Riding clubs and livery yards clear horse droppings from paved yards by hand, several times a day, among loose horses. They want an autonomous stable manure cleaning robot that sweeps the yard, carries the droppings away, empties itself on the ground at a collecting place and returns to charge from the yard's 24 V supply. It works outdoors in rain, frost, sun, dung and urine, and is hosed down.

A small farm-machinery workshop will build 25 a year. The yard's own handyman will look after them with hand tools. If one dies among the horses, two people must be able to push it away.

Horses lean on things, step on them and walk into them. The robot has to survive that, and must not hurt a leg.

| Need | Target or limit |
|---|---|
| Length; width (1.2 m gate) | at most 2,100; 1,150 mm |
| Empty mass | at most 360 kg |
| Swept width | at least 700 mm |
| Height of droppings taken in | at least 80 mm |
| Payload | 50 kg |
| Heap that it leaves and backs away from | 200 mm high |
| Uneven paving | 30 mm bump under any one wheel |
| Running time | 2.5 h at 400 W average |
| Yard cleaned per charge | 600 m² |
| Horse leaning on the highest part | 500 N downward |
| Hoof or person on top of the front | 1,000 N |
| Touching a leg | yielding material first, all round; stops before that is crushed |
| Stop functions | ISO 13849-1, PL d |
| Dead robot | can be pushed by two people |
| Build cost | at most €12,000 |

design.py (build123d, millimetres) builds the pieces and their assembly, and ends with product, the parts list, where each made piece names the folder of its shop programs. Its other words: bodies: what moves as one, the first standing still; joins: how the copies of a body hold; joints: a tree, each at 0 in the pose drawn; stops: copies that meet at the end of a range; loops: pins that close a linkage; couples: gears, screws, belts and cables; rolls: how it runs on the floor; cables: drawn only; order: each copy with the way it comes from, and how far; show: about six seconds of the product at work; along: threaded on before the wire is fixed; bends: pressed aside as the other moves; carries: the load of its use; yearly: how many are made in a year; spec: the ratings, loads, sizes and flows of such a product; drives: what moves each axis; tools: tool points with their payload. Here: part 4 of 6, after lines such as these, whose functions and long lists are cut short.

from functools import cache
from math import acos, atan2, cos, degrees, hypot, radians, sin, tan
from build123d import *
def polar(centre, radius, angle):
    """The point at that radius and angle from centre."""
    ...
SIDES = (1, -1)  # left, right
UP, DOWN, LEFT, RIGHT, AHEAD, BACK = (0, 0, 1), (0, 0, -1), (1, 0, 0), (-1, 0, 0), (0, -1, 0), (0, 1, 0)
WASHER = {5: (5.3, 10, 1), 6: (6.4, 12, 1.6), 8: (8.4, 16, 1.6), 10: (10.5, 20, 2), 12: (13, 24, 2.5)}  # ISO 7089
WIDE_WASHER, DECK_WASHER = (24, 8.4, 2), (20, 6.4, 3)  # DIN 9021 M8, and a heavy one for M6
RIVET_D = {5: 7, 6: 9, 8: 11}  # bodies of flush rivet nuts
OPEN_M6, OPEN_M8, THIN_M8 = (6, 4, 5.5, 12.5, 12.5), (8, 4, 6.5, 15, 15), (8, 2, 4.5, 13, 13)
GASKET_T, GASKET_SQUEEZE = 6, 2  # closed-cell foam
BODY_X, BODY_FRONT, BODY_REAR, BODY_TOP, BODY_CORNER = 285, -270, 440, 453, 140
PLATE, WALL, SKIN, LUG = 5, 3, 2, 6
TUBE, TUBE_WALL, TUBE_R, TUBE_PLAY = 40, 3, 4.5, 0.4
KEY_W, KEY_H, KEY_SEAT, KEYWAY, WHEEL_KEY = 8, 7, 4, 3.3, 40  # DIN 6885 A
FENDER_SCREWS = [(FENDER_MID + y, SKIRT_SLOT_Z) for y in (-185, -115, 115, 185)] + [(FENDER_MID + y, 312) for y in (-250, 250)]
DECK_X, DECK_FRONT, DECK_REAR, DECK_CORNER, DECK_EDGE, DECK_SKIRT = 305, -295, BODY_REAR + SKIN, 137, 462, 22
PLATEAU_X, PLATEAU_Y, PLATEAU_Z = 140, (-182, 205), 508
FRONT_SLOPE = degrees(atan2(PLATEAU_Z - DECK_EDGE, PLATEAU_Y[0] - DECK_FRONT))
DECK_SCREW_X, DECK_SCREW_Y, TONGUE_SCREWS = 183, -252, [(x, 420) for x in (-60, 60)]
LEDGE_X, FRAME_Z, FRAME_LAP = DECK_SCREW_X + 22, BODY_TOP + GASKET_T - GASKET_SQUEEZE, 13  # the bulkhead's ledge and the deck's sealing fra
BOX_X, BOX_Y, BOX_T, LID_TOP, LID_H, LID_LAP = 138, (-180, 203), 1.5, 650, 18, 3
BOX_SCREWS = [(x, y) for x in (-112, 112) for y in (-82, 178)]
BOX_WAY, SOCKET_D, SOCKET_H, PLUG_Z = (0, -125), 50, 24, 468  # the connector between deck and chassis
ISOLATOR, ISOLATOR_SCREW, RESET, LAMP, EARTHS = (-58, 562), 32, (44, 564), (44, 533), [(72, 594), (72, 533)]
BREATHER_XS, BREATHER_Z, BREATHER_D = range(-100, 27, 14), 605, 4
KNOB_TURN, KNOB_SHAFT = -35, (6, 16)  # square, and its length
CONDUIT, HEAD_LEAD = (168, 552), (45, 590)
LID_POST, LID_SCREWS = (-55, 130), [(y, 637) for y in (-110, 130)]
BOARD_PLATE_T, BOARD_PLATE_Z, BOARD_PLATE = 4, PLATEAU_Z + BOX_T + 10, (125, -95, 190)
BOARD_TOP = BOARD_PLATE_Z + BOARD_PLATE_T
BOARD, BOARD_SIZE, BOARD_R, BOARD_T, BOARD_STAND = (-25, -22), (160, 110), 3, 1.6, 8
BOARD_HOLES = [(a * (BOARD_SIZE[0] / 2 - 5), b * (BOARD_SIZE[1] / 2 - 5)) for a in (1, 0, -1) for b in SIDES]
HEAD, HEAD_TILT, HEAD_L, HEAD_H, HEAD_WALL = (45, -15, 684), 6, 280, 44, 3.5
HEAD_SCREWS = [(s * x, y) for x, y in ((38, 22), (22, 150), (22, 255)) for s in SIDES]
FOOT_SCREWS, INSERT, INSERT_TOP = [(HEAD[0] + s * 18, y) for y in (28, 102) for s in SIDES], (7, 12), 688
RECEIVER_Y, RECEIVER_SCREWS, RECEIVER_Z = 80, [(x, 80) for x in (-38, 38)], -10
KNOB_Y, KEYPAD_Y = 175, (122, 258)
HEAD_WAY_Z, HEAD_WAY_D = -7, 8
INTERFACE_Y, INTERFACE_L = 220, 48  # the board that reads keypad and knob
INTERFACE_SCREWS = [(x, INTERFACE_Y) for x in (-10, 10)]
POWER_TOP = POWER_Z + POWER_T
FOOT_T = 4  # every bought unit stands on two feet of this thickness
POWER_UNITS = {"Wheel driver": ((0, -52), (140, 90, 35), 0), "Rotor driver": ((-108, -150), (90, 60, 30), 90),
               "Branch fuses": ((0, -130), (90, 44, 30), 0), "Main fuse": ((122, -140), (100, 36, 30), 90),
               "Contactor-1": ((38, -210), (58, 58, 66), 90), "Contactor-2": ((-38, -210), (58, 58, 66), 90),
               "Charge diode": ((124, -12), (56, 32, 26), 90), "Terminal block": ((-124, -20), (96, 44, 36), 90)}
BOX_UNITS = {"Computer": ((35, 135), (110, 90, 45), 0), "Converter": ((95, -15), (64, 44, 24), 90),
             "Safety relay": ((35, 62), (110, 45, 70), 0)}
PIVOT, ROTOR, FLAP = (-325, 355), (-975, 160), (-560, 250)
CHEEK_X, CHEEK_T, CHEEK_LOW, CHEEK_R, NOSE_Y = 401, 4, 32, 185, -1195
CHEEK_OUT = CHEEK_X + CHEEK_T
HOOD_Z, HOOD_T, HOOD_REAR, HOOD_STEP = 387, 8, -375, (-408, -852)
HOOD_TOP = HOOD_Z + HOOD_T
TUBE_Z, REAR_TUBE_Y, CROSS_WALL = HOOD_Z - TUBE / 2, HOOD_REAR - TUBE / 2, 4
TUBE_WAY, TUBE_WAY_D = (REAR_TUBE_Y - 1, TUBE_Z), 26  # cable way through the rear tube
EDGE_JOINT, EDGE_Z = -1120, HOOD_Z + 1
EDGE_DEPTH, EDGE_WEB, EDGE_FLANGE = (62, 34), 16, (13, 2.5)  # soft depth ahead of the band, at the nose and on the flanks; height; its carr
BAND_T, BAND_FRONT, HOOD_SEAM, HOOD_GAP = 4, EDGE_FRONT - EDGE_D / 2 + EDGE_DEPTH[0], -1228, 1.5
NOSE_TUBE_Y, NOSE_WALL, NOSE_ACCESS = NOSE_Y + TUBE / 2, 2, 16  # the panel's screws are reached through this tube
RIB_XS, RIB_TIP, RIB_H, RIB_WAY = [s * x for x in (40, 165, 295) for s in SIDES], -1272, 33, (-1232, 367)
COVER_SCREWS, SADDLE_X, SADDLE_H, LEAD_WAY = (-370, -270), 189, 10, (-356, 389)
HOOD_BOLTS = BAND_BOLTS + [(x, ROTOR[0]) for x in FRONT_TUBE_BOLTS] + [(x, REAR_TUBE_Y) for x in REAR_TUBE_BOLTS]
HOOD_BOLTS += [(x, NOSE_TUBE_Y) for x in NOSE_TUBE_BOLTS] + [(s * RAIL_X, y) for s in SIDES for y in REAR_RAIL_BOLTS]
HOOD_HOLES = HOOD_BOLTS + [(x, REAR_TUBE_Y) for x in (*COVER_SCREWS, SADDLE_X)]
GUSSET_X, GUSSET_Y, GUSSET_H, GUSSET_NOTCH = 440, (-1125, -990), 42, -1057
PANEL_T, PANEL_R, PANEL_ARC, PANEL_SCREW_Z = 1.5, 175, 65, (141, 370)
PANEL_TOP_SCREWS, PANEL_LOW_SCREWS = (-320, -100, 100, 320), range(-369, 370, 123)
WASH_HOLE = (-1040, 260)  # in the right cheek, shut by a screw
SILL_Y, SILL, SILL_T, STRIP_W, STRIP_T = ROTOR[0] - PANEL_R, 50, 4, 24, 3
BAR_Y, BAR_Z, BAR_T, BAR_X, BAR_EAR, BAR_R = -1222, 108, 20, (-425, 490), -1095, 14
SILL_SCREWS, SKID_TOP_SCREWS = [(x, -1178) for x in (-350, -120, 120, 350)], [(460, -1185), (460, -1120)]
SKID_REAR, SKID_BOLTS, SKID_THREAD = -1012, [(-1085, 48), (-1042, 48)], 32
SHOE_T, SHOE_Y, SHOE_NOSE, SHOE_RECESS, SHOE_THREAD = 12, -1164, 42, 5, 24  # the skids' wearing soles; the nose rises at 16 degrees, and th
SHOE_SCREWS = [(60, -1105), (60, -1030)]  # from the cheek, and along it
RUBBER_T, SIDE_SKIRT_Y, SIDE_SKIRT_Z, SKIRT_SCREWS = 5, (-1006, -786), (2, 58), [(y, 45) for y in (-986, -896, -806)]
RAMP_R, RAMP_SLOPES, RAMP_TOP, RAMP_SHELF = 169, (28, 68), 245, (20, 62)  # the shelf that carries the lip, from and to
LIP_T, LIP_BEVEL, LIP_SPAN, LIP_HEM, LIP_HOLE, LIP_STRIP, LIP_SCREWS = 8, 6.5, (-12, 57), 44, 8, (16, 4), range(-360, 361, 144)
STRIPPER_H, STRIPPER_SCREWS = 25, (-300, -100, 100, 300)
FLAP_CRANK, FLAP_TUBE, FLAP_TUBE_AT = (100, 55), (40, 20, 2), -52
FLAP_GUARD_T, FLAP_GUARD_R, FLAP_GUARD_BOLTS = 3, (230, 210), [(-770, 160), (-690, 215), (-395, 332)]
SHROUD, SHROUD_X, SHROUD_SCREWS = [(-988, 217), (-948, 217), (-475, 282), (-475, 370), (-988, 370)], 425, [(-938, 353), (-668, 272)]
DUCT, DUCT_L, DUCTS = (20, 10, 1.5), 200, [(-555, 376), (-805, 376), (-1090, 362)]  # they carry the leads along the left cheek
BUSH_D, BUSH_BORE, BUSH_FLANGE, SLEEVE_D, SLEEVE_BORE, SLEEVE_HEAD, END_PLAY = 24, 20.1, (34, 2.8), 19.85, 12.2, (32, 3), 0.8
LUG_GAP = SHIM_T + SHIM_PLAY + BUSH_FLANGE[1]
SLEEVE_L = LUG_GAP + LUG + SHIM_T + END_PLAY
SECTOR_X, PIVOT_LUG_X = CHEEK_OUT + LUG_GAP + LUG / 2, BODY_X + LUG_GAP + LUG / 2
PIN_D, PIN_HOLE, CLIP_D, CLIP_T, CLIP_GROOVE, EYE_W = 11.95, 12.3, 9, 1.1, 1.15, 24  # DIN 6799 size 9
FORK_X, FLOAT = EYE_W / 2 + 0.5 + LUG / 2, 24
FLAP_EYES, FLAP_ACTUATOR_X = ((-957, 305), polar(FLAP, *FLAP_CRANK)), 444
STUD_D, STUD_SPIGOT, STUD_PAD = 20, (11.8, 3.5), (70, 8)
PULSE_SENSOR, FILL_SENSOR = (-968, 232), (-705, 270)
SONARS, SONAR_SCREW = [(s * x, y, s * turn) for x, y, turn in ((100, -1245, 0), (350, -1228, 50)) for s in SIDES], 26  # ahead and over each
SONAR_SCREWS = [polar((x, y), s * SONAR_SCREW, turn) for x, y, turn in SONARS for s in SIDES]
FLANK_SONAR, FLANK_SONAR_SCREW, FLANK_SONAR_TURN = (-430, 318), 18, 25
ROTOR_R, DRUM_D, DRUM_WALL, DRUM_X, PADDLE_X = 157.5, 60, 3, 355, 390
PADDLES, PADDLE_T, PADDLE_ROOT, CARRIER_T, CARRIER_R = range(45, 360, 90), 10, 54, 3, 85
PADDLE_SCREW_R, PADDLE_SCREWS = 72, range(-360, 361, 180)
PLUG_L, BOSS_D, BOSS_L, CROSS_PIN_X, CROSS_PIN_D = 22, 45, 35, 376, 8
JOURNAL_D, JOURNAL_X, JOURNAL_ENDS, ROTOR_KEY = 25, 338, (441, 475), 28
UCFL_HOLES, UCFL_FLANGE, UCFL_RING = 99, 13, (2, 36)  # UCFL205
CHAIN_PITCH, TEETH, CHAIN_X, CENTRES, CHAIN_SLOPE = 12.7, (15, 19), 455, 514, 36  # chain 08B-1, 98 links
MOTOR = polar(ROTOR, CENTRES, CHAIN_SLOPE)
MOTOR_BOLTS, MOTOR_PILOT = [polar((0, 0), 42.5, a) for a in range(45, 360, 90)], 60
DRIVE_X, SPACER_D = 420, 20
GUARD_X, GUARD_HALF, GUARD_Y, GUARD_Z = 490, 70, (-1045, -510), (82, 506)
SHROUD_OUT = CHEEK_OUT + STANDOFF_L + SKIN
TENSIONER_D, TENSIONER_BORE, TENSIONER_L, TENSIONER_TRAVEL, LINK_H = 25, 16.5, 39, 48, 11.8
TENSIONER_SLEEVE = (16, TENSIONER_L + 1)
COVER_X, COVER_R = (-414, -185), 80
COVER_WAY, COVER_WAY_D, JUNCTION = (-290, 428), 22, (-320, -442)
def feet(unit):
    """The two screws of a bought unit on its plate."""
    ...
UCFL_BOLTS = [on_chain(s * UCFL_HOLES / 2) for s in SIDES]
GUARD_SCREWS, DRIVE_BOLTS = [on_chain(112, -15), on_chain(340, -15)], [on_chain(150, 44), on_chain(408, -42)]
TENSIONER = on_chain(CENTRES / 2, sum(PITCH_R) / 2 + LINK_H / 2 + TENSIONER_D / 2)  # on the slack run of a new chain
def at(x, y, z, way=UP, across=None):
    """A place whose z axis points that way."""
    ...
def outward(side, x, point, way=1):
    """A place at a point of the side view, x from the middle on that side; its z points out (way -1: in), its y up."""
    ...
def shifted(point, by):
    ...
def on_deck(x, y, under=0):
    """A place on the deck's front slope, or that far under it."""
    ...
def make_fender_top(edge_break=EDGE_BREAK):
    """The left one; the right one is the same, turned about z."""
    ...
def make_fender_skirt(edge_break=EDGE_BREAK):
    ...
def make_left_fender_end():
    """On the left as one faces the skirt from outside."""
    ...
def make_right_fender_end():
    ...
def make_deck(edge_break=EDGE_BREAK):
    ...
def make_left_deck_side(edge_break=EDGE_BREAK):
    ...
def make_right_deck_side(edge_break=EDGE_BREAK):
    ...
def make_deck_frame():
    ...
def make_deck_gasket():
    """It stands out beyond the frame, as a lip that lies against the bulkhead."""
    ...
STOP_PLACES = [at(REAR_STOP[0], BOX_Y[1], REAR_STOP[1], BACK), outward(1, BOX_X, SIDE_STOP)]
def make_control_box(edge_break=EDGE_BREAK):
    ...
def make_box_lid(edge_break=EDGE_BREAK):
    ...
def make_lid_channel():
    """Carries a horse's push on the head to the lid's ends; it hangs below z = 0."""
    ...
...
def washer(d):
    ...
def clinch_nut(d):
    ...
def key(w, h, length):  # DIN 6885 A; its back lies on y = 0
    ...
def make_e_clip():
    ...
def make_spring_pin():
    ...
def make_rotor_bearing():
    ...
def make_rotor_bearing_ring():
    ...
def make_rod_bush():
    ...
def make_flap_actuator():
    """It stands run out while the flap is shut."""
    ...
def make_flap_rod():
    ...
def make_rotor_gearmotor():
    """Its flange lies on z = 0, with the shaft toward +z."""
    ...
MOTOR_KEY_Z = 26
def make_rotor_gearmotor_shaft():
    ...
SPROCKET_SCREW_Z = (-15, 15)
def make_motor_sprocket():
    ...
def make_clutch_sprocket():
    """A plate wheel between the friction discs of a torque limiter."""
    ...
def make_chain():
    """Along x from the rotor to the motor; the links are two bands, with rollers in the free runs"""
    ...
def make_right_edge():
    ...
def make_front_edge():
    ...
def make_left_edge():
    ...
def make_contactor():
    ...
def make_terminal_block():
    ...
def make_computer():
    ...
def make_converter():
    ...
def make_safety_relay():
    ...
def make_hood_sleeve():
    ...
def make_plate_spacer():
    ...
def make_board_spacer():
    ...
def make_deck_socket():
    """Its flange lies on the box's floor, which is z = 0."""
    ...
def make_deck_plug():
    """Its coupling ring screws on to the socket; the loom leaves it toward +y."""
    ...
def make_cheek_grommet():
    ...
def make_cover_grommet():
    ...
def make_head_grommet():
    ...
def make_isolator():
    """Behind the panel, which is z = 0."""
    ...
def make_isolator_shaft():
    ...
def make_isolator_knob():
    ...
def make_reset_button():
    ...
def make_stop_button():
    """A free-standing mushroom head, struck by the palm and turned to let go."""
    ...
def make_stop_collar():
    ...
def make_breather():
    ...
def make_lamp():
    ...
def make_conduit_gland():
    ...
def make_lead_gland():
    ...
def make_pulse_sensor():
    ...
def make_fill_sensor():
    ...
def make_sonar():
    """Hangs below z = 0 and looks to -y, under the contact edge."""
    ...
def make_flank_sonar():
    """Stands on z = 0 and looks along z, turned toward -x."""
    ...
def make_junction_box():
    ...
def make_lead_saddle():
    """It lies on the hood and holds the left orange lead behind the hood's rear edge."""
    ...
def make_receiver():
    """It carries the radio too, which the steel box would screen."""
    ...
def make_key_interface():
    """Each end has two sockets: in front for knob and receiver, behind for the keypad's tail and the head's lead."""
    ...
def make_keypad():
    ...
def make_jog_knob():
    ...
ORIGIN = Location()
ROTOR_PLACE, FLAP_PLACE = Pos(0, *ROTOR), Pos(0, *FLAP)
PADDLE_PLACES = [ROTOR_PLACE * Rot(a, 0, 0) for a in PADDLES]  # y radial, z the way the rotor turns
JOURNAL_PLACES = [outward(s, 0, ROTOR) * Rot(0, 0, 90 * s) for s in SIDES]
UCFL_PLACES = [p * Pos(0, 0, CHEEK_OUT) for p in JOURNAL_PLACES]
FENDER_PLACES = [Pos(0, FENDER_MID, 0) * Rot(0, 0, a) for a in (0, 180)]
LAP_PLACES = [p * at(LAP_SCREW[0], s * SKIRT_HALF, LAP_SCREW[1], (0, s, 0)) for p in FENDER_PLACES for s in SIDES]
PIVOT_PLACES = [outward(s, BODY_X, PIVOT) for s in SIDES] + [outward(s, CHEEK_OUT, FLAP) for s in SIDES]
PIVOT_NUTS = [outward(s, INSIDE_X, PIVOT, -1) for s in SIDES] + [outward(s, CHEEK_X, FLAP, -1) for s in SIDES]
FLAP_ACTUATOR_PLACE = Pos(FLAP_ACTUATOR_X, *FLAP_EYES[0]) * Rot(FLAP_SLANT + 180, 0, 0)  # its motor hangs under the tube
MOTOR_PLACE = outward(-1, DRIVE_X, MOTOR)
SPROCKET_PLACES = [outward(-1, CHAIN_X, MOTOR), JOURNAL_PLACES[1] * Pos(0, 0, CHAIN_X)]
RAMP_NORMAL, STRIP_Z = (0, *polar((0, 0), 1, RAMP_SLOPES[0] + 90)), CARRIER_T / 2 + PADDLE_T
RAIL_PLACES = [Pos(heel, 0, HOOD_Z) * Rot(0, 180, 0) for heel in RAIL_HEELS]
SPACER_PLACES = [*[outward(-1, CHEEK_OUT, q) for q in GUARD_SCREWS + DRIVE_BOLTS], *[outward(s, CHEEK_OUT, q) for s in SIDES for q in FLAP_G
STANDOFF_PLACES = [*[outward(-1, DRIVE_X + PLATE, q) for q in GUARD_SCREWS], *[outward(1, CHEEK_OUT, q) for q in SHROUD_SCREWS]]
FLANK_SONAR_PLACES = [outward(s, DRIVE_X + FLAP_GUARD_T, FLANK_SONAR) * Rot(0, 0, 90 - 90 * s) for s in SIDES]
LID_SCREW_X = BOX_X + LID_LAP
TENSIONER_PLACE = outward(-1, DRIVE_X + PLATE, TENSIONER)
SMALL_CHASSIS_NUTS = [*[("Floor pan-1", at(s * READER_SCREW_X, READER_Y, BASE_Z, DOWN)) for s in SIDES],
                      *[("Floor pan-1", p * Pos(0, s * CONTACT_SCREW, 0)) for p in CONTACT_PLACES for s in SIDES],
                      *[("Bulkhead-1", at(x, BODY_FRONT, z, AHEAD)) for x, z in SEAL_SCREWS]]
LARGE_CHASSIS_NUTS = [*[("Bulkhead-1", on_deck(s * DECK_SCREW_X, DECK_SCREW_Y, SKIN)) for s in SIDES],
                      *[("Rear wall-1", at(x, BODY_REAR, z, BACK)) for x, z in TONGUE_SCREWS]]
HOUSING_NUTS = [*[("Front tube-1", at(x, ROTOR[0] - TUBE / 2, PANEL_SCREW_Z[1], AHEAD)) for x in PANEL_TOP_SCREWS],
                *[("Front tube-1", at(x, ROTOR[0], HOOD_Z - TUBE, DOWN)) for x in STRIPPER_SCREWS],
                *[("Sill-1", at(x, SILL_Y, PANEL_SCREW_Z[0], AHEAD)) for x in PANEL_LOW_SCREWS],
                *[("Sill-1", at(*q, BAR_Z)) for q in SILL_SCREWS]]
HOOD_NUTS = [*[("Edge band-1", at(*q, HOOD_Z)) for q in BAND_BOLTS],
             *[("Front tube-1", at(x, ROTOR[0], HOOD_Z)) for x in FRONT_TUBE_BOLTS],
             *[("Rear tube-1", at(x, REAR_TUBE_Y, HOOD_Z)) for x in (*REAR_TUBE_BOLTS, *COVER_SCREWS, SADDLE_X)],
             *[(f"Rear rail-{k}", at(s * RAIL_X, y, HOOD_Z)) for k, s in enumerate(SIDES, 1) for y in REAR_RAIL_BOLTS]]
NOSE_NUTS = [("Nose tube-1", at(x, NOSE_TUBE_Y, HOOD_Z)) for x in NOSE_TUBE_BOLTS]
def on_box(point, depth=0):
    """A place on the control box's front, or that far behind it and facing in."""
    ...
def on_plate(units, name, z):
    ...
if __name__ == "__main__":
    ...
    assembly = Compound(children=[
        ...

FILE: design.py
        on_plate(POWER_UNITS, "Terminal block", POWER_TOP) * make_terminal_block(),  # Terminal block-1
        *[on_plate(POWER_UNITS, f"Contactor-{k}", POWER_TOP) * make_contactor() for k in (1, 2)],  # Contactor
        *[Pos(*q, POWER_TOP + FOOT_T) * cap_screw(4, 10) for unit in POWER_UNITS.values() for q in feet(unit)],  # Power unit screw

        *[p * make_fender_top() for p in FENDER_PLACES],  # Fender top
        *[p * make_fender_skirt() for p in FENDER_PLACES],  # Fender skirt
        *[p * make_left_fender_end() for p in FENDER_PLACES],  # Left fender end
        *[p * make_right_fender_end() for p in FENDER_PLACES],  # Right fender end
        *[p * dome_screw(5, 12) for p in LAP_PLACES],  # Lap screw
        *[p * at(0, 0, -2 * SKIN, DOWN) * lock_nut(5) for p in LAP_PLACES],  # Lap nut
        *[outward(s, BODY_X + SKIN, q) * cap_screw(5, 8) for s in SIDES for q in FENDER_SCREWS],  # Fender screw
        ORIGIN * make_deck(),  # Deck-1
        ORIGIN * make_left_deck_side(),  # Left deck side-1
        ORIGIN * make_right_deck_side(),  # Right deck side-1
        Pos(0, 0, FRAME_Z) * make_deck_frame(),  # Deck frame-1
        Pos(0, 0, FRAME_Z - GASKET_T) * make_deck_gasket(),  # Deck gasket-1
        *[on_deck(s * DECK_SCREW_X, DECK_SCREW_Y) * make_deck_washer() for s in SIDES],  # Deck washer
        *[on_deck(s * DECK_SCREW_X, DECK_SCREW_Y, -DECK_WASHER[2]) * dome_screw(6, 20) for s in SIDES],  # Deck screw
        *[at(x, DECK_REAR, z, BACK) * make_deck_washer() for x, z in TONGUE_SCREWS],  # Tongue washer
        *[at(x, DECK_REAR + DECK_WASHER[2], z, BACK) * dome_screw(6, 20) for x, z in TONGUE_SCREWS],  # Tongue screw
        *[at(*q, PLATEAU_Z - SKIN, DOWN) * clinch_nut(6) for q in BOX_SCREWS],  # Deck clinch nut
        ORIGIN * make_control_box(),  # Control box-1
        *[outward(s, BOX_X, q) * make_box_rivet_nut() for s in SIDES for q in LID_SCREWS],  # Box rivet nut
        Pos(*BOX_WAY, PLATEAU_Z + BOX_T) * make_deck_socket(),  # Deck socket-1
        at(*BOX_WAY, PLATEAU_Z - SKIN, DOWN) * panel_nut(SOCKET_D),  # Deck socket nut-1
        Pos(*BOX_WAY, PLATEAU_Z + BOX_T) * make_deck_plug(),  # Deck plug-1
        *[Pos(*q, PLATEAU_Z + BOX_T) * make_plate_spacer() for q in BOX_SCREWS],  # Plate spacer
        Pos(0, 0, BOARD_PLATE_Z) * make_board_plate(),  # Board plate-1
        *[Pos(*q, BOARD_TOP) * cap_screw(6, 25) for q in BOX_SCREWS],  # Box screw
        Pos(*LID_POST, BOARD_TOP) * make_lid_post(),  # Lid post-1
        at(*LID_POST, BOARD_PLATE_Z, DOWN) * dome_screw(8, 16),  # Post screw-1
        *[Pos(*shifted(BOARD, h), BOARD_TOP) * make_board_spacer() for h in BOARD_HOLES],  # Board spacer
        Pos(*BOARD, BOARD_TOP + BOARD_STAND) * make_control_board(),  # Control board-1
        *[Pos(*shifted(BOARD, h), BOARD_TOP + BOARD_STAND + BOARD_T) * cap_screw(3, 14) for h in BOARD_HOLES],  # Board screw
        on_plate(BOX_UNITS, "Computer", BOARD_TOP) * make_computer(),  # Computer-1
        on_plate(BOX_UNITS, "Converter", BOARD_TOP) * make_converter(),  # Converter-1
        on_plate(BOX_UNITS, "Safety relay", BOARD_TOP) * make_safety_relay(),  # Safety relay-1
        *[Pos(*q, BOARD_TOP + FOOT_T) * cap_screw(4, 8) for unit in BOX_UNITS.values() for q in feet(unit)],  # Box unit screw
        on_box(ISOLATOR) * make_isolator(),  # Isolator-1
        on_box(ISOLATOR) * Rot(0, 0, KNOB_TURN) * make_isolator_shaft(),  # Isolator shaft-1
        on_box(ISOLATOR) * Rot(0, 0, KNOB_TURN) * make_isolator_knob(),  # Isolator knob-1
        on_box(ISOLATOR) * Pos(0, 0, KNOB_SHAFT[1] + 5) * cap_screw(3, 14),  # Knob screw-1
        *[on_box(ISOLATOR) * Pos(0, s * ISOLATOR_SCREW, 0) * dome_screw(4, 8) for s in SIDES],  # Isolator screw
        on_box(RESET) * make_reset_button(),  # Reset button-1
        on_box(RESET, BOX_T) * panel_nut(22),  # Reset button nut-1
        *[p * make_stop_collar() for p in STOP_PLACES],  # Stop collar
        *[p * Pos(0, 0, 1) * make_stop_button() for p in STOP_PLACES],  # Stop button
        *[p * at(0, 0, -BOX_T, DOWN) * panel_nut(22) for p in STOP_PLACES],  # Stop button nut
        on_box(((BREATHER_XS[0] + BREATHER_XS[-1]) / 2, BREATHER_Z), BOX_T) * make_breather(),  # Breather-1
        on_box(LAMP) * make_lamp(),  # Lamp-1
        on_box(LAMP, BOX_T) * panel_nut(12),  # Lamp nut-1
        *[on_box(q) * dome_screw(5, 10) for q in EARTHS],  # Bonding screw
        *[on_box(q, BOX_T) * lock_nut(5) for q in EARTHS],  # Bonding nut
        at(-BOX_X, *CONDUIT, RIGHT) * make_conduit_gland(),  # Conduit gland-1
        at(BOX_T - BOX_X, *CONDUIT, LEFT) * panel_nut(25),  # Conduit nut-1
        at(HEAD_LEAD[0], BOX_Y[1], HEAD_LEAD[1], BACK) * make_lead_gland(),  # Lead gland-1
        at(HEAD_LEAD[0], BOX_Y[1] - BOX_T, HEAD_LEAD[1], AHEAD) * panel_nut(12),  # Lead gland nut-1
        ORIGIN * make_box_lid(),  # Box lid-1
        Pos(HEAD[0], 0, LID_TOP - BOX_T) * make_lid_channel(),  # Lid channel-1
        Pos(0, sum(BOX_Y) / 2, LID_TOP - BOX_T - GASKET_T) * make_lid_gasket(),  # Lid gasket-1
        Pos(*LID_POST, LID_TOP) * washer(8),  # Lid washer-1
        Pos(*LID_POST, LID_TOP + WASHER[8][2]) * dome_screw(8, 16),  # Lid screw-1
        *[outward(s, LID_SCREW_X, q) * dome_screw(5, 12) for s in SIDES for q in LID_SCREWS],  # Lid side screw
        Pos(HEAD[0], 0, LID_TOP) * make_head_mount(),  # Head mount-1
        *[at(*q, LID_TOP - BOX_T - SKIN, DOWN) * cap_screw(6, 40) for q in FOOT_SCREWS],  # Foot screw
        HEAD_PLACE * make_head_base(),  # Head base-1
        HEAD_PLACE * at(0, HEAD_L - HEAD_WALL, HEAD_WAY_Z, BACK) * make_head_grommet(),  # Head grommet-1
        *[Pos(*q, INSERT_TOP) * make_head_insert() for q in FOOT_SCREWS],  # Head insert
        HEAD_PLACE * Pos(0, RECEIVER_Y, RECEIVER_Z) * make_receiver(),  # Receiver-1
        *[HEAD_PLACE * Pos(*q, RECEIVER_Z + 1.6) * tapping_screw(2.9, 9.5) for q in RECEIVER_SCREWS],  # Receiver screw
        HEAD_PLACE * Pos(0, INTERFACE_Y, RECEIVER_Z) * make_key_interface(),  # Key interface-1
        *[HEAD_PLACE * Pos(*q, RECEIVER_Z + 1.6) * tapping_screw(2.9, 9.5) for q in INTERFACE_SCREWS],  # Interface screw
        HEAD_PLACE * make_head_top(),  # Head top-1
        *[HEAD_PLACE * at(*q, -4, DOWN) * tapping_screw(3.5, 16) for q in HEAD_SCREWS],  # Head screw
        HEAD_PLACE * Pos(0, 0, HEAD_H / 2) * make_keypad(),  # Keypad-1
        HEAD_PLACE * Pos(0, KNOB_Y, HEAD_H / 2) * make_jog_knob(),  # Jog knob-1
        HEAD_PLACE * at(0, KNOB_Y, HEAD_H / 2 - HEAD_WALL, DOWN) * panel_nut(12),  # Jog knob nut-1

        Pos(CHEEK_X + CHEEK_T / 2, 0, 0) * make_left_cheek(),  # Left cheek-1
        Pos(-CHEEK_X - CHEEK_T / 2, 0, 0) * make_right_cheek(),  # Right cheek-1
        Pos(0, REAR_TUBE_Y, TUBE_Z) * make_rear_tube(),  # Rear tube-1
        Pos(0, ROTOR[0], TUBE_Z) * make_front_tube(),  # Front tube-1
        Pos(0, SILL_Y + SILL_T, BAR_Z - SILL_T) * Rot(0, 0, 180) * make_sill(),  # Sill-1
        Pos(0, NOSE_TUBE_Y, TUBE_Z) * make_nose_tube(),  # Nose tube-1
        *[Pos(x, 0, 0) * make_nose_rib() for x in RIB_XS],  # Nose rib
        *[Pos(CHEEK_OUT + DUCT[0] / 2, *q) * Rot(0, 0, 90) * make_lead_duct() for q in DUCTS],  # Lead duct
        *[p * make_rear_rail() for p in RAIL_PLACES],  # Rear rail
        Pos(0, 0, HOOD_Z - BAND_T) * make_edge_band(),  # Edge band-1
        *[Pos(s * GUSSET_X, 0, HOOD_Z - BAND_T) * make_gusset() for s in SIDES],  # Gusset
        ORIGIN * make_ramp(),  # Ramp-1
        ORIGIN * make_deflector(),  # Deflector-1
        ORIGIN * make_container_front(),  # Container front-1
        ORIGIN * make_container_wall(),  # Container wall-1
        *[Pos(s * PIVOT_LUG_X, 0, 0) * make_pivot_lug() for s in SIDES],  # Pivot lug
        *[Pos(s * FORK_X, 0, 0) * make_lift_lever() for s in SIDES],  # Lift lever
        outward(1, CHEEK_OUT, FLAP_EYES[0]) * make_stud_pad(),  # Stud pad-1
        outward(1, CHEEK_OUT + STUD_PAD[1], FLAP_EYES[0]) * make_cheek_stud(),  # Cheek stud-1
        *[p * rivet_nut(OPEN_M6) for host, p in HOUSING_NUTS],  # Housing rivet nut
        *[p * rivet_nut(OPEN_M8) for host, p in HOOD_NUTS],  # Hood rivet nut
        *[p * rivet_nut(THIN_M8) for host, p in NOSE_NUTS],  # Nose rivet nut
        *[outward(s, CHEEK_X, TUBE_WAY) * make_cheek_grommet() for s in SIDES],  # Cheek grommet
        *[p * Pos(0, 0, LUG_GAP) * make_pivot_bush() for p in PIVOT_PLACES],  # Pivot bush
        *[p * make_shim_pack() for p in PIVOT_PLACES],  # Shim pack
        *[p * make_pivot_sleeve() for p in PIVOT_PLACES],  # Pivot sleeve
        *[p * Pos(0, 0, SLEEVE_L + SLEEVE_HEAD[1]) * hex_bolt(12, 40) for p in PIVOT_PLACES],  # Pivot bolt
        *[p * lock_nut(12) for p in PIVOT_NUTS],  # Pivot nut

        FLAP_PLACE * make_flap_shell(),  # Flap shell-1
        FLAP_PLACE * Pos(0, *FLAP_TUBE_CENTRE) * Rot(FLAP_TUBE_AT, 0, 0) * make_flap_tube(),  # Flap tube-1
        Pos(SECTOR_X, *FLAP) * make_crank_sector(),  # Crank sector-1
        Pos(-SECTOR_X, *FLAP) * make_flap_sector(),  # Flap sector-1
        outward(1, SECTOR_X + LUG / 2, FLAP_EYES[1]) * make_flap_stud(),  # Flap stud-1
        FLAP_ACTUATOR_PLACE * make_flap_actuator(),  # Flap actuator-1
        FLAP_ACTUATOR_PLACE * make_flap_rod(),  # Flap rod-1
        outward(1, FLAP_ACTUATOR_X - EYE_W / 2, FLAP_EYES[1]) * make_rod_bush(),  # Flap rod bush-1
        *[outward(1, FLAP_ACTUATOR_X + EYE_W / 2 + END_PLAY, eye) * make_e_clip() for eye in FLAP_EYES],  # Stud clip
        *[Pos(s * (DRIVE_X + FLAP_GUARD_T / 2), 0, 0) * make_flap_guard() for s in SIDES],  # Flap guard
        *[outward(s, DRIVE_X + FLAP_GUARD_T, q) * dome_screw(8, 35) for s in SIDES for q in FLAP_GUARD_BOLTS],  # Flap guard screw
        *[outward(s, CHEEK_X, q, -1) * lock_nut(8) for s in SIDES for q in FLAP_GUARD_BOLTS],  # Flap guard nut
        *[outward(1, CHEEK_X, q, -1) * dome_screw(8, 16) for q in SHROUD_SCREWS],  # Standoff screw
        Pos(SHROUD_OUT, 0, 0) * make_crank_shroud(),  # Crank shroud-1
        *[outward(1, SHROUD_OUT, q) * dome_screw(8, 16) for q in SHROUD_SCREWS],  # Shroud screw

        ROTOR_PLACE * make_rotor_tube(),  # Rotor tube-1
        *[p * Pos(0, 0, DRUM_X) * make_rotor_hub() for p in JOURNAL_PLACES],  # Rotor hub
        *[p * Pos(0, CARRIER_MID, -CARRIER_T / 2) * make_paddle_carrier() for p in PADDLE_PLACES],  # Paddle carrier
        *[p * Pos(0, PADDLE_MID, CARRIER_T / 2) * make_paddle() for p in PADDLE_PLACES],  # Paddle

        *[p * Pos(0, PADDLE_SCREW_R, STRIP_Z) * make_paddle_strip() for p in PADDLE_PLACES],  # Paddle strip
        *[p * Pos(x, PADDLE_SCREW_R, STRIP_Z + STRIP_T) * hex_bolt(6, 25) for p in PADDLE_PLACES for x in PADDLE_SCREWS],  # Paddle screw
        *[p * at(x, PADDLE_SCREW_R, -CARRIER_T / 2, DOWN) * lock_nut(6) for p in PADDLE_PLACES for x in PADDLE_SCREWS],  # Paddle nut
        JOURNAL_PLACES[0] * make_idle_journal(),  # Idle journal-1
        JOURNAL_PLACES[1] * make_drive_journal(),  # Drive journal-1
        *[p * at(-BOSS_D / 2, 0, CROSS_PIN_X, LEFT) * make_spring_pin() for p in JOURNAL_PLACES],  # Spring pin
        *[outward(s, CHEEK_OUT, ROTOR) * Rot(0, 0, s * CHAIN_SLOPE) * make_rotor_bearing() for s in SIDES],  # Rotor bearing
        *[p * make_rotor_bearing_ring() for p in UCFL_PLACES],  # Rotor bearing ring
        *[p * at(0, JOURNAL_D / 2 + 6, UCFL_RING[1] - 4.5, BACK) * set_screw(6) for p in UCFL_PLACES],  # Rotor set screw
        *[outward(s, CHEEK_X, b, -1) * hex_bolt(14, 40) for s in SIDES for b in UCFL_BOLTS],  # Rotor bearing bolt
        *[outward(s, CHEEK_OUT + UCFL_FLANGE, b) * lock_nut(14) for s in SIDES for b in UCFL_BOLTS],  # Rotor bearing nut
        on_shelf(0) * Rot(0, 180, 0) * make_lip(),  # Lip-1
        on_shelf(0, -LIP_T) * Rot(0, 180, 0) * make_lip_strip(),  # Lip strip-1
        *[on_shelf(x, WALL) * dome_screw(5, 16) for x in LIP_SCREWS],  # Lip screw
        outward(-1, CHEEK_OUT, WASH_HOLE) * dome_screw(6, 12),  # Cheek screw-1
        outward(-1, CHEEK_X, WASH_HOLE, -1) * lock_nut(6),  # Cheek nut-1
        at(0, ROTOR[0], HOOD_Z - TUBE - STRIPPER_H, DOWN, LEFT) * make_stripper(),  # Stripper-1
        *[at(x, ROTOR[0], HOOD_Z - TUBE - STRIPPER_H, DOWN) * sunk_screw(6, 40) for x in STRIPPER_SCREWS],  # Stripper screw

        ORIGIN * make_front_panel(),  # Front panel-1
        at(0, SILL_Y - PANEL_T, PANEL_SCREW_Z[0], AHEAD, LEFT) * make_panel_strip(),  # Panel strip-1
        *[at(x, SILL_Y - PANEL_T - STRIP_T, PANEL_SCREW_Z[0], AHEAD) * dome_screw(6, 16) for x in PANEL_LOW_SCREWS],  # Panel strip screw
        *[at(x, ROTOR[0] - TUBE / 2 - PANEL_T, PANEL_SCREW_Z[1], AHEAD) * dome_screw(6, 16) for x in PANEL_TOP_SCREWS],  # Panel screw
        Pos(CHEEK_OUT, 0, 0) * make_left_skid(),  # Left skid-1
        Pos(-CHEEK_OUT, 0, 0) * make_right_skid(),  # Right skid-1
        Pos(CHEEK_OUT, 0, 0) * make_left_shoe(),  # Left shoe-1
        Pos(-CHEEK_OUT, 0, 0) * make_right_shoe(),  # Right shoe-1
        *[at(s * (CHEEK_OUT + x), y, SHOE_RECESS, DOWN) * sunk_screw(6, 25) for s in SIDES for x, y in SHOE_SCREWS],  # Shoe screw
        *[outward(s, CHEEK_X, b, -1) * dome_screw(8, 30) for s in SIDES for b in SKID_BOLTS],  # Skid screw
        Pos(0, 0, BAR_Z) * make_crossbar(),  # Crossbar-1
        *[Pos(*q, BAR_Z + BAR_T) * sunk_screw(6, 35) for q in SILL_SCREWS],  # Crossbar screw
        *[Pos(*q, BAR_Z + BAR_T) * sunk_screw(6, 40) for q in SKID_TOP_SCREWS],  # Crossbar end screw
        *[outward(s, CHEEK_OUT, SKIRT_MID) * make_side_skirt() for s in SIDES],  # Side skirt
        *[outward(s, CHEEK_OUT + RUBBER_T, (SKIRT_MID[0], SKIRT_SCREWS[0][1])) * make_skirt_strip() for s in SIDES],  # Skirt strip
        *[outward(s, CHEEK_X, q, -1) * dome_screw(6, 20) for s in SIDES for q in SKIRT_SCREWS],  # Skirt screw
        *[outward(s, CHEEK_OUT + RUBBER_T + STRIP_T, q) * lock_nut(6) for s in SIDES for q in SKIRT_SCREWS],  # Skirt nut
        outward(1, PADDLE_X + 2, PULSE_SENSOR) * make_pulse_sensor(),  # Pulse sensor-1
        outward(1, CHEEK_OUT, PULSE_SENSOR) * panel_nut(12),  # Pulse sensor nut-1
        outward(1, CHEEK_X - 1, FILL_SENSOR) * make_fill_sensor(),  # Fill sensor-1
        outward(1, CHEEK_OUT, FILL_SENSOR) * panel_nut(18),  # Fill sensor nut-1
        *[Pos(x, y, HOOD_Z - BAND_T) * Rot(0, 0, turn) * make_sonar() for x, y, turn in SONARS],  # Sonar
        *[at(*q, HOOD_Z - BAND_T - 5, DOWN) * cap_screw(3, 8) for q in SONAR_SCREWS],  # Sonar screw
        *[p * make_flank_sonar() for p in FLANK_SONAR_PLACES],  # Flank sonar
        *[p * Pos(0, s * FLANK_SONAR_SCREW, 5) * cap_screw(3, 8) for p in FLANK_SONAR_PLACES for s in SIDES],  # Flank sonar screw
        Pos(0, 0, HOOD_Z) * make_hood(),  # Hood-1
        Pos(0, 0, HOOD_Z) * make_hood_nose(),  # Hood nose-1
        *[Pos(*q, HOOD_Z) * make_hood_sleeve() for q in HOOD_HOLES],  # Hood sleeve
        *[Pos(*q, HOOD_TOP) * make_wide_washer() for q in HOOD_BOLTS],  # Hood washer
        *[Pos(*q, HOOD_TOP + WIDE_WASHER[2]) * dome_screw(8, 25) for q in HOOD_BOLTS],  # Hood screw
        Pos(0, 0, EDGE_Z) * make_front_edge(),  # Front contact edge-1
        Pos(0, 0, EDGE_Z) * make_left_edge(),  # Left contact edge-1
        Pos(0, 0, EDGE_Z) * make_right_edge(),  # Right contact edge-1
        *[at(*q, HOOD_Z - BAND_T - EDGE_FLANGE[1], DOWN) * dome_screw(4, 6) for q in EDGE_SCREWS],  # Edge screw
        Pos(SADDLE_X, REAR_TUBE_Y, HOOD_TOP) * make_lead_saddle(),  # Lead saddle-1
        Pos(SADDLE_X, REAR_TUBE_Y, HOOD_TOP + SADDLE_H) * dome_screw(8, 35),  # Saddle screw-1

        *[p * make_drive_spacer() for p in SPACER_PLACES],  # Drive spacer
        Pos(-DRIVE_X - PLATE / 2, 0, 0) * make_drive_plate(),  # Drive plate-1
        *[outward(-1, CHEEK_X, q, -1) * dome_screw(8, 35) for q in GUARD_SCREWS + DRIVE_BOLTS],  # Drive plate bolt
        *[outward(-1, DRIVE_X + PLATE, q) * lock_nut(8) for q in DRIVE_BOLTS],  # Drive plate nut
        *[p * make_guard_standoff() for p in STANDOFF_PLACES],  # Guard standoff
        MOTOR_PLACE * make_rotor_gearmotor(),  # Rotor gearmotor-1
        MOTOR_PLACE * make_rotor_gearmotor_shaft(),  # Rotor gearmotor shaft-1
        *[MOTOR_PLACE * Pos(*b, PLATE) * hex_bolt(8, 16) for b in MOTOR_BOLTS],  # Motor bolt
        MOTOR_PLACE * Pos(0, 6.5, MOTOR_KEY_Z) * key(6, 6, 22),  # Motor key-1
        SPROCKET_PLACES[0] * make_motor_sprocket(),  # Motor sprocket-1
        SPROCKET_PLACES[0] * at(0, 12.5 + 10, SPROCKET_SCREW_Z[0], BACK) * set_screw(10),  # Sprocket set screw-1
        JOURNAL_PLACES[1] * Pos(0, JOURNAL_D / 2 - KEY_SEAT, ROTOR_KEY_X) * key(KEY_W, KEY_H, ROTOR_KEY),  # Rotor key-1
        SPROCKET_PLACES[1] * make_clutch_sprocket(),  # Clutch sprocket-1
        SPROCKET_PLACES[1] * at(0, JOURNAL_D / 2 - KEY_SEAT + KEY_H + 8, SPROCKET_SCREW_Z[1], BACK) * set_screw(8),  # Clutch set screw-1
        outward(1, -CHAIN_X, ROTOR) * Rot(0, 0, CHAIN_SLOPE) * make_chain(),  # Chain-1
        TENSIONER_PLACE * make_tensioner_sleeve(),  # Tensioner sleeve-1
        TENSIONER_PLACE * Pos(0, 0, (TENSIONER_SLEEVE[1] - TENSIONER_L) / 2) * make_tensioner(),  # Tensioner-1
        TENSIONER_PLACE * Pos(0, 0, TENSIONER_SLEEVE[1]) * make_wide_washer(),  # Tensioner washer-1
        TENSIONER_PLACE * Pos(0, 0, TENSIONER_SLEEVE[1] + WIDE_WASHER[2]) * hex_bolt(8, 60),  # Tensioner bolt-1
        outward(-1, DRIVE_X, TENSIONER, -1) * lock_nut(8),  # Tensioner nut-1
        Pos(-GUARD_X, 0, 0) * make_chain_guard(),  # Chain guard-1
        *[outward(-1, GUARD_X, q) * dome_screw(8, 16) for q in GUARD_SCREWS],  # Guard screw
        ORIGIN * make_motor_cover(),  # Motor cover-1
        at(COVER_WAY[0], MOTOR[0] + COVER_R, COVER_WAY[1], BACK) * make_cover_grommet(),  # Cover grommet-1
        Pos(*JUNCTION, HOOD_TOP + SKIN) * make_junction_box(),  # Junction box-1
        *[Pos(x, REAR_TUBE_Y, HOOD_TOP + SKIN + FOOT_T) * dome_screw(8, 30) for x in COVER_SCREWS],  # Cover screw
    ])


def nth(name, *numbers):
    return [f"{name}-{k}" for k in numbers]


def every(name, count):
    return nth(name, *range(1, count + 1))


def sided(side, name, count=1):
    """The copies on that side, where each side has count of them."""
    return nth(name, *range(1 + count * (side < 0), 1 + count + count * (side < 0)))


def first(*names):
    return [f"{name}-1" for name in names]


def put(copies, *moves):
    """A step of assembly; the moves lead from the copies' place outward."""
    return {"put": copies, "path": [list(m) for m in moves]} if moves else {"put": copies}


def along(way, length):
    return tuple(length * w for w in way)


def dx(length):
    return length, 0, 0


def dy(length):
    return 0, length, 0


def dz(length):
    return 0, 0, length


def group(name, steps, *moves):
    return [{"group": name, "steps": steps}, put(["@" + name], *moves)]


def made(material, finish, *names):
    return {name: {"folder": name.lower().replace(" ", "_"), "material": material, "finish": finish} for name in names}


def standard(size, *names, finish="stainless steel"):
    return {name: {"bought": size, "finish": finish} for name in names}


def bought(what, material, finish, grams, *threads):
    return {"bought": what, "material": material, "finish": finish, "grams": grams, **({"threads": list(threads)} if threads else {})}


def thread(male, d, pitch, start, end):
    return {"male": male, "d": d, "pitch": pitch, "from": list(start), "to": list(end)}


def hinge(name, on, moves, point, axis=LEFT, **more):
    return {"name": name, "type": "hinge", "on": on, "moves": moves, "at": list(point), "axis": list(axis), **more}


def joined(kind, copies, *others):
    return [[a, b, kind] for a in copies for b in others]


def paired(kind, copies, others):
    return [[a, b, kind] for a, b in zip(copies, others)]


def rivet_steps(name, nuts):
    """Each rivet nut goes in along its own axis."""
    return [put(nth(name, k), tuple((p * Pos(0, 0, 400)).position - p.position)) for k, (host, p) in enumerate(nuts, 1)]


def rivet_joins(name, nuts):
    return paired("crimp", every(name, len(nuts)), [host for host, p in nuts])


def rivet_piece(size, material, finish, grams):
    d, grip, start, end, length = size
    what = f"flush rivet nut M{d}, {'open' if end == length else 'closed'} end, body {RIVET_D[d]} x {length}"
    return {**bought(what, material, finish, grams, thread(False, d, {5: 0.8, 6: 1, 8: 1.25}[d], (0, 0, -start), (0, 0, -end))), "set": True}


def wheel_body(side):
    counts = {"Stub shaft": 1, "Set collar": 1, "Collar set screw": 1, "Wheel key": 2, "Wrap disc": 1, "Wheel hub": 1, "End washer": 1, "Lock washer": 1, "End bolt": 1, "Rim": 1, "Tyre": 1,
              "Wheel bolt": 4, "Wheel bearing ring": 2, "Wheel set screw": 2, "Wheel gearbox output": 1}
    return [copy for name, count in counts.items() for copy in sided(side, name, count)]


def wheel_steps(s):
    """One wheel's drive, from its inner bearing outward."""
    (inner, outer), (inner_ring, outer_ring) = sided(s, "Wheel bearing", 2), sided(s, "Wheel bearing ring", 2)
    bolts, keys, name = sided(s, "Wheel bearing bolt", 8), sided(s, "Wheel key", 2), "left" if s > 0 else "right"
    unit = [c for n in ("Wheel gearbox", "Wheel gearbox output", "Wheel motor", "Wheel brake", "Wheel encoder") for c in sided(s, n)]
    return [
        put([inner, inner_ring], dx(-5 * s), dy(-100), dz(400)), put(bolts[:4], dx(-50 * s), dy(-100), dz(400)),
        *group(f"{name} gearmotor", [put(unit), put(sided(s, "Torque arm"), dx(40 * s)), put(sided(s, "Gearbox bolt", 4), dx(40 * s)), put(sided(s, "Torque bush"), dx(40 * s))], dz(400)),
        put(sided(s, "Set collar"), dz(400)), *group(f"{name} shaft", [put(sided(s, "Stub shaft")), put(keys[:1], dz(30))], dx(420 * s)),
        put([outer, outer_ring], dx(220 * s)), put(bolts[4:], dx(200 * s)), put(sided(s, "Collar set screw"), dz(300)), put(sided(s, "Wheel set screw", 2), dz(300)),
        put(sided(s, "Torque bolt"), dx(220 * s)), put(sided(s, "Torque nut"), dx(-20 * s), dz(400)),
        put(sided(s, "Wrap disc"), dx(150 * s)), put(keys[1:], dz(300)), put(sided(s, "Wheel hub"), dx(150 * s)),
        put(sided(s, "End washer"), dx(100 * s)), put(sided(s, "Lock washer"), dx(100 * s)), put(sided(s, "End bolt"), dx(120 * s)),
        put(sided(s, "Rim") + sided(s, "Tyre"), dx(160 * s)), put(sided(s, "Wheel bolt", 4), dx(120 * s)),
        put(sided(s, "Support sleeve") + sided(s, "Support wheel"), dy(-40), dx(60 * s)), put(sided(s, "Support washer"), dx(20 * s)), put(sided(s, "Support bolt"), dx(80 * s)),
    ]


def pivot_steps(k, way, out):
    """Sleeve and bolt come from that way along x; out leads on from between the pieces."""
    return [put(nth("Shim pack", k), out), put(nth("Pivot sleeve", k), dx(30 * way), out), put(nth("Pivot bolt", k), dx(60 * way), out), put(nth("Pivot nut", k), dx(-40 * way), out)]


def spring_steps(s, end):
    """The pin of a gas spring's rear (0) or front (1) eye."""
    sleeve, washer, nut = [nth(name, 2 * end + 1 + (s < 0)) for name in ("Spring sleeve", "Spring washer", "Spring nut")]
    out = (dy(-30), dz(-200)) if end else (dz(400),)
    return [put(sleeve, dx(60 * s), *out), put(washer, dx(60 * s), *out), put(sided(s, ("Rear", "Front")[end] + " spring bolt"), dx(60 * s), *out), put(nut, dx(-20 * s), *out)]


def flap_guard_steps(s):
    """The guard goes on with its sonar, screws and spacers."""
    spacers, nuts = every("Drive spacer", len(SPACER_PLACES))[4:][::s][:3], sided(s, "Flap guard nut", 3)
    return [*group(f"flap guard {s}", [put(sided(s, "Flap guard")), put(sided(s, "Flank sonar"), dx(40 * s)), put(sided(s, "Flank sonar screw", 2), dx(60 * s)),
                                       put(sided(s, "Flap guard screw", 3), dx(60 * s)), put(spacers, dx(-40 * s))], dx(100 * s)),
            put(nuts[::2], dx(-20 * s), dz(-350)), put(nuts[1:2], dx(-20 * s), dy(100), dz(250))]


def cheek_steps(s):
    """What is bolted to one cheek before the rotor goes in."""
    name = "Left" if s > 0 else "Right"
    return [
        put(sided(s, "Rotor bearing") + sided(s, "Rotor bearing ring"), dx(100 * s)), put(sided(s, "Rotor bearing bolt", 2), dx(-50 * s), dy(-20), dz(-250)),
        put(sided(s, "Rotor bearing nut", 2), dx(100 * s)),
        *group(f"{name} skid", [put(first(f"{name} skid")), put(first(f"{name} shoe"), dz(-30)), put(sided(s, "Shoe screw", 2), dz(-50))], dx(100 * s)),
        put(sided(s, "Skid screw", 2), dx(-50 * s), dz(-100)),
        put(sided(s, "Skirt screw", 3), dx(-40 * s), dz(-100)), put(sided(s, "Side skirt"), dx(100 * s)), put(sided(s, "Skirt strip"), dx(100 * s)),
        put(sided(s, "Skirt nut", 3), dx(100 * s)), put(sided(s, "Cheek grommet"), dx(100 * s)),
    ]


CHASSIS_STEPS = [
    put(first("Floor pan")), put(every("Inner plate", 2), dz(250)), put(first("Anchor tube"), dx(450)), put(every("Anchor lug", 2), dz(250)),
    *[put(sided(s, "Side plate"), dx(50 * s)) for s in SIDES], put(first("Bulkhead"), dy(-150)), put(first("Rocker bracket"), dz(250)), put(first("Rocker tube"), dy(-250)),
    *[put(nuts, dx(20 * way), dz(400)) for s in SIDES for nuts, way in ((sided(s, "Weld nut", 8)[:4], s), (sided(s, "Weld nut", 8)[4:], -s))],
    put(every("Bearer", 2), dz(20), dy(40), dz(250)), put(first("Shelf"), dz(350)), put(first("Rear wall"), dy(200)),
    put(nth("Rocker bush", 1), dy(-100)), put(nth("Rocker bush", 2), dy(30), dz(300)),
    *group("rocker", [put(first("Beam")), put(first("Rocker shaft"), dy(80)),
                      *[put(sided(s, name), dx(50 * s)) for s in SIDES for name in ("Support arm", "Wheel scraper")]], dy(-300)),
    put(nth("End washer", 3), dy(10), dz(300)), put(nth("Lock washer", 3), dy(10), dz(300)), put(nth("End bolt", 3), dy(32), dz(300)),
    put(first("Caster plate", "Caster fork", "Caster wheel"), dz(-200)), put(every("Caster bolt", 4), dz(350)), put(every("Caster nut", 4), dz(-200)),
    *rivet_steps("Small chassis rivet nut", SMALL_CHASSIS_NUTS), *rivet_steps("Large chassis rivet nut", LARGE_CHASSIS_NUTS),
    put(every("Tie rod", 2), dz(350)), *[put(sided(s, "Tie rod jam nut"), dz(-20), dx(-64 * s), dy(-70), dz(400)) for s in SIDES],
    put(first("Transponder reader"), dz(-100)), put(every("Reader screw", 2), dz(-100)),
    put(every("Charging contact", 2), dy(250)), put(every("Contact screw", 4), dy(250)),
    put(first("Service socket"), dy(80)), put(first("Socket nut"), dy(-40), dz(200)),
    put(every("Release handle", 2), dy(250)), put(every("Release nut", 2), dy(-300), dz(400)),
    *[step for s in SIDES for step in (put(sided(s, "Rear spring spacer"), dx(220 * s)), put(sided(s, "Gas spring") + sided(s, "Gas spring rod"), dx(60 * s), dz(400)), *spring_steps(s, 0))],
    *wheel_steps(1), *wheel_steps(-1),
    put(first("Lift actuator", "Lift rod", "Lift rod bush"), dy(-600)), put(first("Clevis pin"), dx(-56), dy(-60), dz(400)), put(first("Clevis clip"), dz(18), dx(25), dz(400)),
    put(first("Port seal"), dy(-320)), put(every("Seal washer", 4), dy(-320)), put(every("Seal screw", 4), dy(-320)),
    put(first("Deck switch"), dy(10), dz(100)), put(every("Deck switch screw", 2), dy(-320)), put(every("Deck switch nut", 2), dy(20), dz(100)),
    put(every("Rubber mount", 4), dz(20), dy(40), dz(250)),
    *group("power plate", [put(first("Power plate")), put(first("Wheel driver", "Rotor driver", "Branch fuses", "Main fuse", "Charge diode", "Terminal block") + every("Contactor", 2), dz(80)),
                           put(every("Power unit screw", 2 * len(POWER_UNITS)), dz(80))], dy(40), dz(250)),
    put(every("Mount screw", 4), dz(90), dy(40), dz(150)),
    put(first("Battery tray"), dz(350)),
    *[step for k, s in enumerate((1, 0, -1), 1) for step in (put(nth("Rear sonar", k), (60 * s, 60, 0)), put(nth("Rear sonar nut", k), (-30 * s, -30, 0), dz(250)))],
    *[put(sided(s, "Battery"), dz(350)) for s in SIDES], put(first("Clamp pad"), dz(120)), put(first("Battery clamp"), dz(120)), put(every("Tie nut", 2), dz(120)),
    *[step for s in SIDES for step in (
        *group(f"fender {s}", [put(sided(s, "Fender skirt")), put(sided(s, "Left fender end"), dy(-60 * s)), put(sided(s, "Right fender end"), dy(60 * s)), put(sided(s, "Fender top"), dz(50)),
                               *[step for screw, nut, way in zip(sided(s, "Lap screw", 2), sided(s, "Lap nut", 2), (s, -s))
                                 for step in (put([screw], dy(40 * way)), put([nut], dy(-20 * way), dz(-60)))]], dx(220 * s)),
        put(sided(s, "Fender screw", 6)[:4], dx(220 * s)), put(sided(s, "Fender screw", 6)[4:], dx(30 * s), dz(-60), dx(200 * s)))],
]
PICKUP_STEPS = [
    put(first("Right cheek")), put(first("Rear tube", "Front tube", "Nose tube", "Sill", "Ramp", "Deflector"), dx(50)), put(first("Container front", "Container wall"), dx(50)),
    put(first("Left cheek"), dx(50)), put(first("Stud pad") + every("Lead duct", len(DUCTS)), dx(30)), put(first("Cheek stud"), dx(30)),
    put(every("Pivot lug", 2) + every("Lift lever", 2), dy(100)), put(every("Rear rail", 2), dz(60)),
    put(first("Edge band"), dy(-30), dz(60)), put(every("Gusset", 2), dz(-400)), put(every("Nose rib", len(RIB_XS)), dy(-150)),
    *rivet_steps("Housing rivet nut", HOUSING_NUTS), put(every("Hood rivet nut", len(HOOD_NUTS)) + every("Nose rivet nut", 2), dz(100)),
    *[put(sided(s, "Pivot bush"), dx(-20 * s), dy(100)) for s in SIDES], put(first("Cheek screw"), dx(-100)), put(first("Cheek nut"), dx(30), dz(200)),
    *group("flap", [put(first("Flap shell")), put(first("Flap tube"), dz(-60)), put(first("Crank sector"), dx(30)), put(first("Flap sector"), dx(-30)), put(first("Flap stud"), dx(30)),
                    put(nth("Pivot bush", 3), dx(-30), dz(100)), put(nth("Pivot bush", 4), dx(30), dz(100))], dz(-400)),
    *pivot_steps(3, 1, dy(400))[:3], put(nth("Pivot nut", 3), dx(-40), dz(200)), *pivot_steps(4, -1, dy(400))[:3], put(nth("Pivot nut", 4), dx(40), dz(200)),
    *cheek_steps(1), *cheek_steps(-1), *flap_guard_steps(1), *flap_guard_steps(-1),
    put(every("Standoff screw", 2), dx(-30), dy(45), dz(200)), put(nth("Guard standoff", 3, 4), dx(100)),
    put(every("Drive plate bolt", 4)[1::2], dx(60), dy(100), dz(150)), put(every("Drive plate bolt", 4)[::2], dx(60), dy(-120), dz(-350)), put(every("Drive spacer", 4), dx(-100)),
    *group("drive plate", [put(first("Drive plate")), put(first("Tensioner sleeve"), dx(-30)), put(first("Tensioner"), dx(-60)), put(first("Tensioner washer"), dx(-30)),
                           put(first("Tensioner bolt"), dx(-80)), put(first("Tensioner nut"), dx(30))], dx(-120)),
    put(every("Drive plate nut", 2) + every("Guard standoff", 2), dx(-100)),
    put(first("Stripper"), dz(-400)), put(every("Stripper screw", 4), dz(-400)),
    *group("rotor", [put(first("Rotor tube")), *[put(sided(s, "Rotor hub"), dx(60 * s)) for s in SIDES],
                     *[put(nth("Paddle carrier", k + 1), (0, *polar((0, 0), 80, a))) for k, a in enumerate(PADDLES)],
                     *[put(copies, (0, *polar((0, 0), 30, a + 90)), (0, *polar((0, 0), 150, a))) for k, a in enumerate(PADDLES)
                       for copies in (nth("Paddle", k + 1), nth("Paddle strip", k + 1), every("Paddle screw", 20)[5 * k:5 * k + 5])],
                     *[put(every("Paddle nut", 20)[5 * k:5 * k + 5], (0, *polar((0, 0), 20, a - 90)), (0, *polar((0, 0), 150, a))) for k, a in enumerate(PADDLES)]],
           dy(-40), dz(-350)),
    put(first("Idle journal"), dx(200)), put(first("Drive journal"), dx(-200)), put(every("Spring pin", 2), dz(-250)), put(every("Rotor set screw", 2), dy(-30), dz(40), dy(-400)),
    *[put(first(name), (0, *polar((0, 0), -90, RAMP_SLOPES[0])), dz(-100)) for name in ("Lip", "Lip strip")], put(every("Lip screw", len(LIP_SCREWS)), along(RAMP_NORMAL, -60)),
    put(first("Crossbar"), dy(-200)), put(every("Crossbar screw", 4) + every("Crossbar end screw", 2), dz(60), dy(-200)),
    put(first("Front panel"), dy(-80), dz(-45), dy(-400)), put(every("Panel screw", 4), dy(-400)), put(first("Panel strip"), dy(-200)), put(every("Panel strip screw", len(PANEL_LOW_SCREWS)), dy(-200)),
    put(first("Pulse sensor", "Fill sensor"), dx(120)), put(first("Pulse sensor nut", "Fill sensor nut"), dx(120)),
    put(every("Sonar", len(SONARS)), dz(-60), dy(-400)), put(every("Sonar screw", len(SONAR_SCREWS)), dz(-60), dy(-400)),
    put(first("Hood", "Hood nose"), dz(200)), put(every("Hood sleeve", len(HOOD_HOLES)), dz(200)),
    put(every("Hood washer", len(HOOD_BOLTS)), dz(200)), put(every("Hood screw", len(HOOD_BOLTS)), dz(200)),
    put(first("Front contact edge"), dy(-250)), put(first("Left contact edge"), dx(100)), put(first("Right contact edge"), dx(-100)),
    *[put([f"Edge screw-{k}" for k, (x, y) in enumerate(EDGE_SCREWS, 1) if x * s > 0], dz(-60), dx(500 * s)) for s in SIDES],
    put(first("Flap actuator", "Flap rod", "Flap rod bush"), dx(100)), put(every("Stud clip", 2), dz(18), dx(60)), put(first("Crank shroud"), dx(100)), put(every("Shroud screw", 2), dx(100)),
    put(first("Lead saddle"), dz(200)), put(first("Saddle screw"), dz(200)),
    *group("rotor gearmotor", [put(first("Rotor gearmotor", "Rotor gearmotor shaft")), put(first("Motor key"), dz(80))], dx(60), dz(200)),
    put(every("Motor bolt", 4), dx(-100)), put(first("Rotor key"), dy(-400)), put(first("Motor sprocket", "Clutch sprocket"), dx(-100)),
    put(first("Sprocket set screw"), dz(100)), put(first("Clutch set screw"), dy(-400)), {"put": first("Chain"), "in_place": "threaded"},
    put(first("Chain guard"), dx(-100)), put(every("Guard screw", 2), dx(-50)),
    put(first("Motor cover"), dz(200)), put(first("Cover grommet"), dy(30), dz(200)), put(first("Junction box"), dz(200)), put(every("Cover screw", 2), dz(200)),
]
DECK_STEPS = [
    put(first("Deck")), put(first("Left deck side"), dx(60)), put(first("Right deck side"), dx(-60)),
    put(first("Deck frame"), dz(-100)), put(every("Deck clinch nut", 4), dz(-150)), put(first("Deck gasket"), dz(-100)),
    *group("control box", [put(first("Control box")), *[put(sided(s, "Box rivet nut", 2), dx(30 * s)) for s in SIDES], put(first("Breather"), dy(10), dz(100))], dz(50)),
    put(first("Deck socket"), dz(200)), put(first("Deck socket nut"), dz(-150)), put(first("Deck plug"), dz(-150)), put(every("Plate spacer", 4), dz(200)),
    *group("board plate", [put(first("Board plate")), put(first("Lid post"), dz(30)), put(first("Post screw"), dz(-30)), put(every("Board spacer", 6), dz(150)),
                           put(first("Control board"), dz(150)), put(every("Board screw", 6), dz(150)), put(first(*BOX_UNITS), dz(150)), put(every("Box unit screw", 6), dz(150))], dz(200)),
    put(every("Box screw", 4), dz(200)),
    put(first("Isolator", "Isolator shaft"), dy(22), dz(200)), put(every("Isolator screw", 2), dy(-200)), put(first("Isolator knob", "Lamp") + every("Bonding screw", 2), dy(-200)),
    put(first("Knob screw"), dy(-200)), put(first("Lamp nut"), dy(35), dz(200)), put(first("Reset button"), dy(-200)), put(first("Reset button nut") + every("Bonding nut", 2), dy(50), dz(200)),
    *[step for k, way in enumerate((BACK, LEFT), 1) for step in (
        put(nth("Stop collar", k), along(way, 300)), put(nth("Stop button", k), along(way, 300)), put(nth("Stop button nut", k), along(way, -46), dz(200)))],
    put(first("Conduit gland"), dx(-250)), put(first("Conduit nut"), dx(20), dz(200)), put(first("Lead gland"), dy(300)), put(first("Lead gland nut"), dy(-12), dz(200)),
]
HEAD_UP = (0, *polar((0, 0), 100, 90 + HEAD_TILT))
LID_STEPS = [
    put(first("Box lid")), put(first("Lid channel"), dz(-40)), put(first("Lid gasket"), dz(-40)),
    put(first("Head mount"), dz(40)),
    *group("head", [put(first("Head base")), put(every("Head insert", 4), dz(100)), put(first("Receiver", "Key interface"), HEAD_UP),
                    put(every("Receiver screw", 2) + every("Interface screw", 2), HEAD_UP), put(first("Head grommet"), (0, *polar((0, 0), 40, HEAD_TILT))),
                    *group("head top", [put(first("Head top")), put(first("Keypad", "Jog knob"), HEAD_UP), put(first("Jog knob nut"), along(HEAD_UP, -1))], HEAD_UP),
                    put(every("Head screw", len(HEAD_SCREWS)), along(HEAD_UP, -1))], dz(60)),
    put(every("Foot screw", 4), dz(-70)),
]
ORDER = [
    *CHASSIS_STEPS, *group("pickup", PICKUP_STEPS, dy(-400)), *pivot_steps(1, 1, dz(250)), *pivot_steps(2, -1, dz(250)),
    put(nth("Clevis pin", 2), dx(-60), dz(400)), put(nth("Clevis clip", 2), dz(18), dx(30), dz(400)),
    *spring_steps(1, 1), *spring_steps(-1, 1),
    *group("deck", DECK_STEPS, dz(200)), put(every("Deck washer", 2), (0, *polar((0, 0), 250, 90 + FRONT_SLOPE))),
    put(every("Deck screw", 2), (0, *polar((0, 0), 250, 90 + FRONT_SLOPE))), put(every("Tongue washer", 2), dy(80)), put(every("Tongue screw", 2), dy(80)),
    *group("lid", LID_STEPS, dz(100)), put(first("Lid washer"), dz(150)), put(first("Lid screw"), dz(150)),
    *[put(sided(s, "Lid side screw", 2), dx(400 * s)) for s in SIDES],
]

PICKUP = [
    *first("Left cheek", "Right cheek", "Rear tube", "Front tube", "Nose tube", "Sill", "Edge band", "Ramp", "Deflector", "Container front", "Container wall", "Stud pad", "Cheek stud",
           "Lip", "Lip strip", "Stripper", "Front panel", "Panel strip", "Left skid", "Right skid", "Left shoe", "Right shoe", "Crossbar", "Pulse sensor", "Pulse sensor nut", "Fill sensor",
           "Fill sensor nut", "Hood", "Hood nose", "Front contact edge", "Left contact edge", "Right contact edge", "Drive plate", "Rotor gearmotor", "Chain", "Tensioner", "Tensioner washer",
           "Tensioner bolt", "Tensioner nut", "Tensioner sleeve", "Chain guard", "Motor cover", "Cover grommet", "Junction box", "Stud clip", "Cheek screw", "Cheek nut",
           "Lead saddle", "Saddle screw", "Crank shroud"),
    *[c for name in ("Rear rail", "Gusset", "Pivot lug", "Lift lever", "Pivot bush", "Rotor bearing", "Crossbar end screw", "Side skirt", "Skirt strip", "Flap guard", "Flank sonar",
                     "Standoff screw", "Shroud screw", "Nose rivet nut", "Drive plate nut", "Guard screw", "Cover screw", "Cheek grommet",
                     "Front spring bolt") for c in every(name, 2)],
    *[c for name in ("Rotor bearing bolt", "Rotor bearing nut", "Stripper screw", "Panel screw", "Skid screw", "Shoe screw", "Crossbar screw", "Sonar", "Flank sonar screw",
                     "Guard standoff", "Drive plate bolt", "Motor bolt") for c in every(name, 4)],
    *[c for name in ("Skirt screw", "Skirt nut", "Flap guard screw", "Flap guard nut") for c in every(name, 6)],
    *[c for name in ("Shim pack", "Pivot sleeve", "Pivot bolt", "Pivot nut", "Spring sleeve", "Spring washer", "Spring nut") for c in nth(name, 3, 4)],
    *every("Panel strip screw", len(PANEL_LOW_SCREWS)), *every("Lip screw", len(LIP_SCREWS)), *every("Edge screw", len(EDGE_SCREWS)), *every("Sonar screw", len(SONAR_SCREWS)),
    *every("Nose rib", len(RIB_XS)), *every("Lead duct", len(DUCTS)), *every("Drive spacer", len(SPACER_PLACES)),
    *every("Housing rivet nut", len(HOUSING_NUTS)), *every("Hood rivet nut", len(HOOD_NUTS)), *every("Hood sleeve", len(HOOD_HOLES)),
    *every("Hood washer", len(HOOD_BOLTS)), *every("Hood screw", len(HOOD_BOLTS)), "Clevis pin-2", "Clevis clip-2",
]
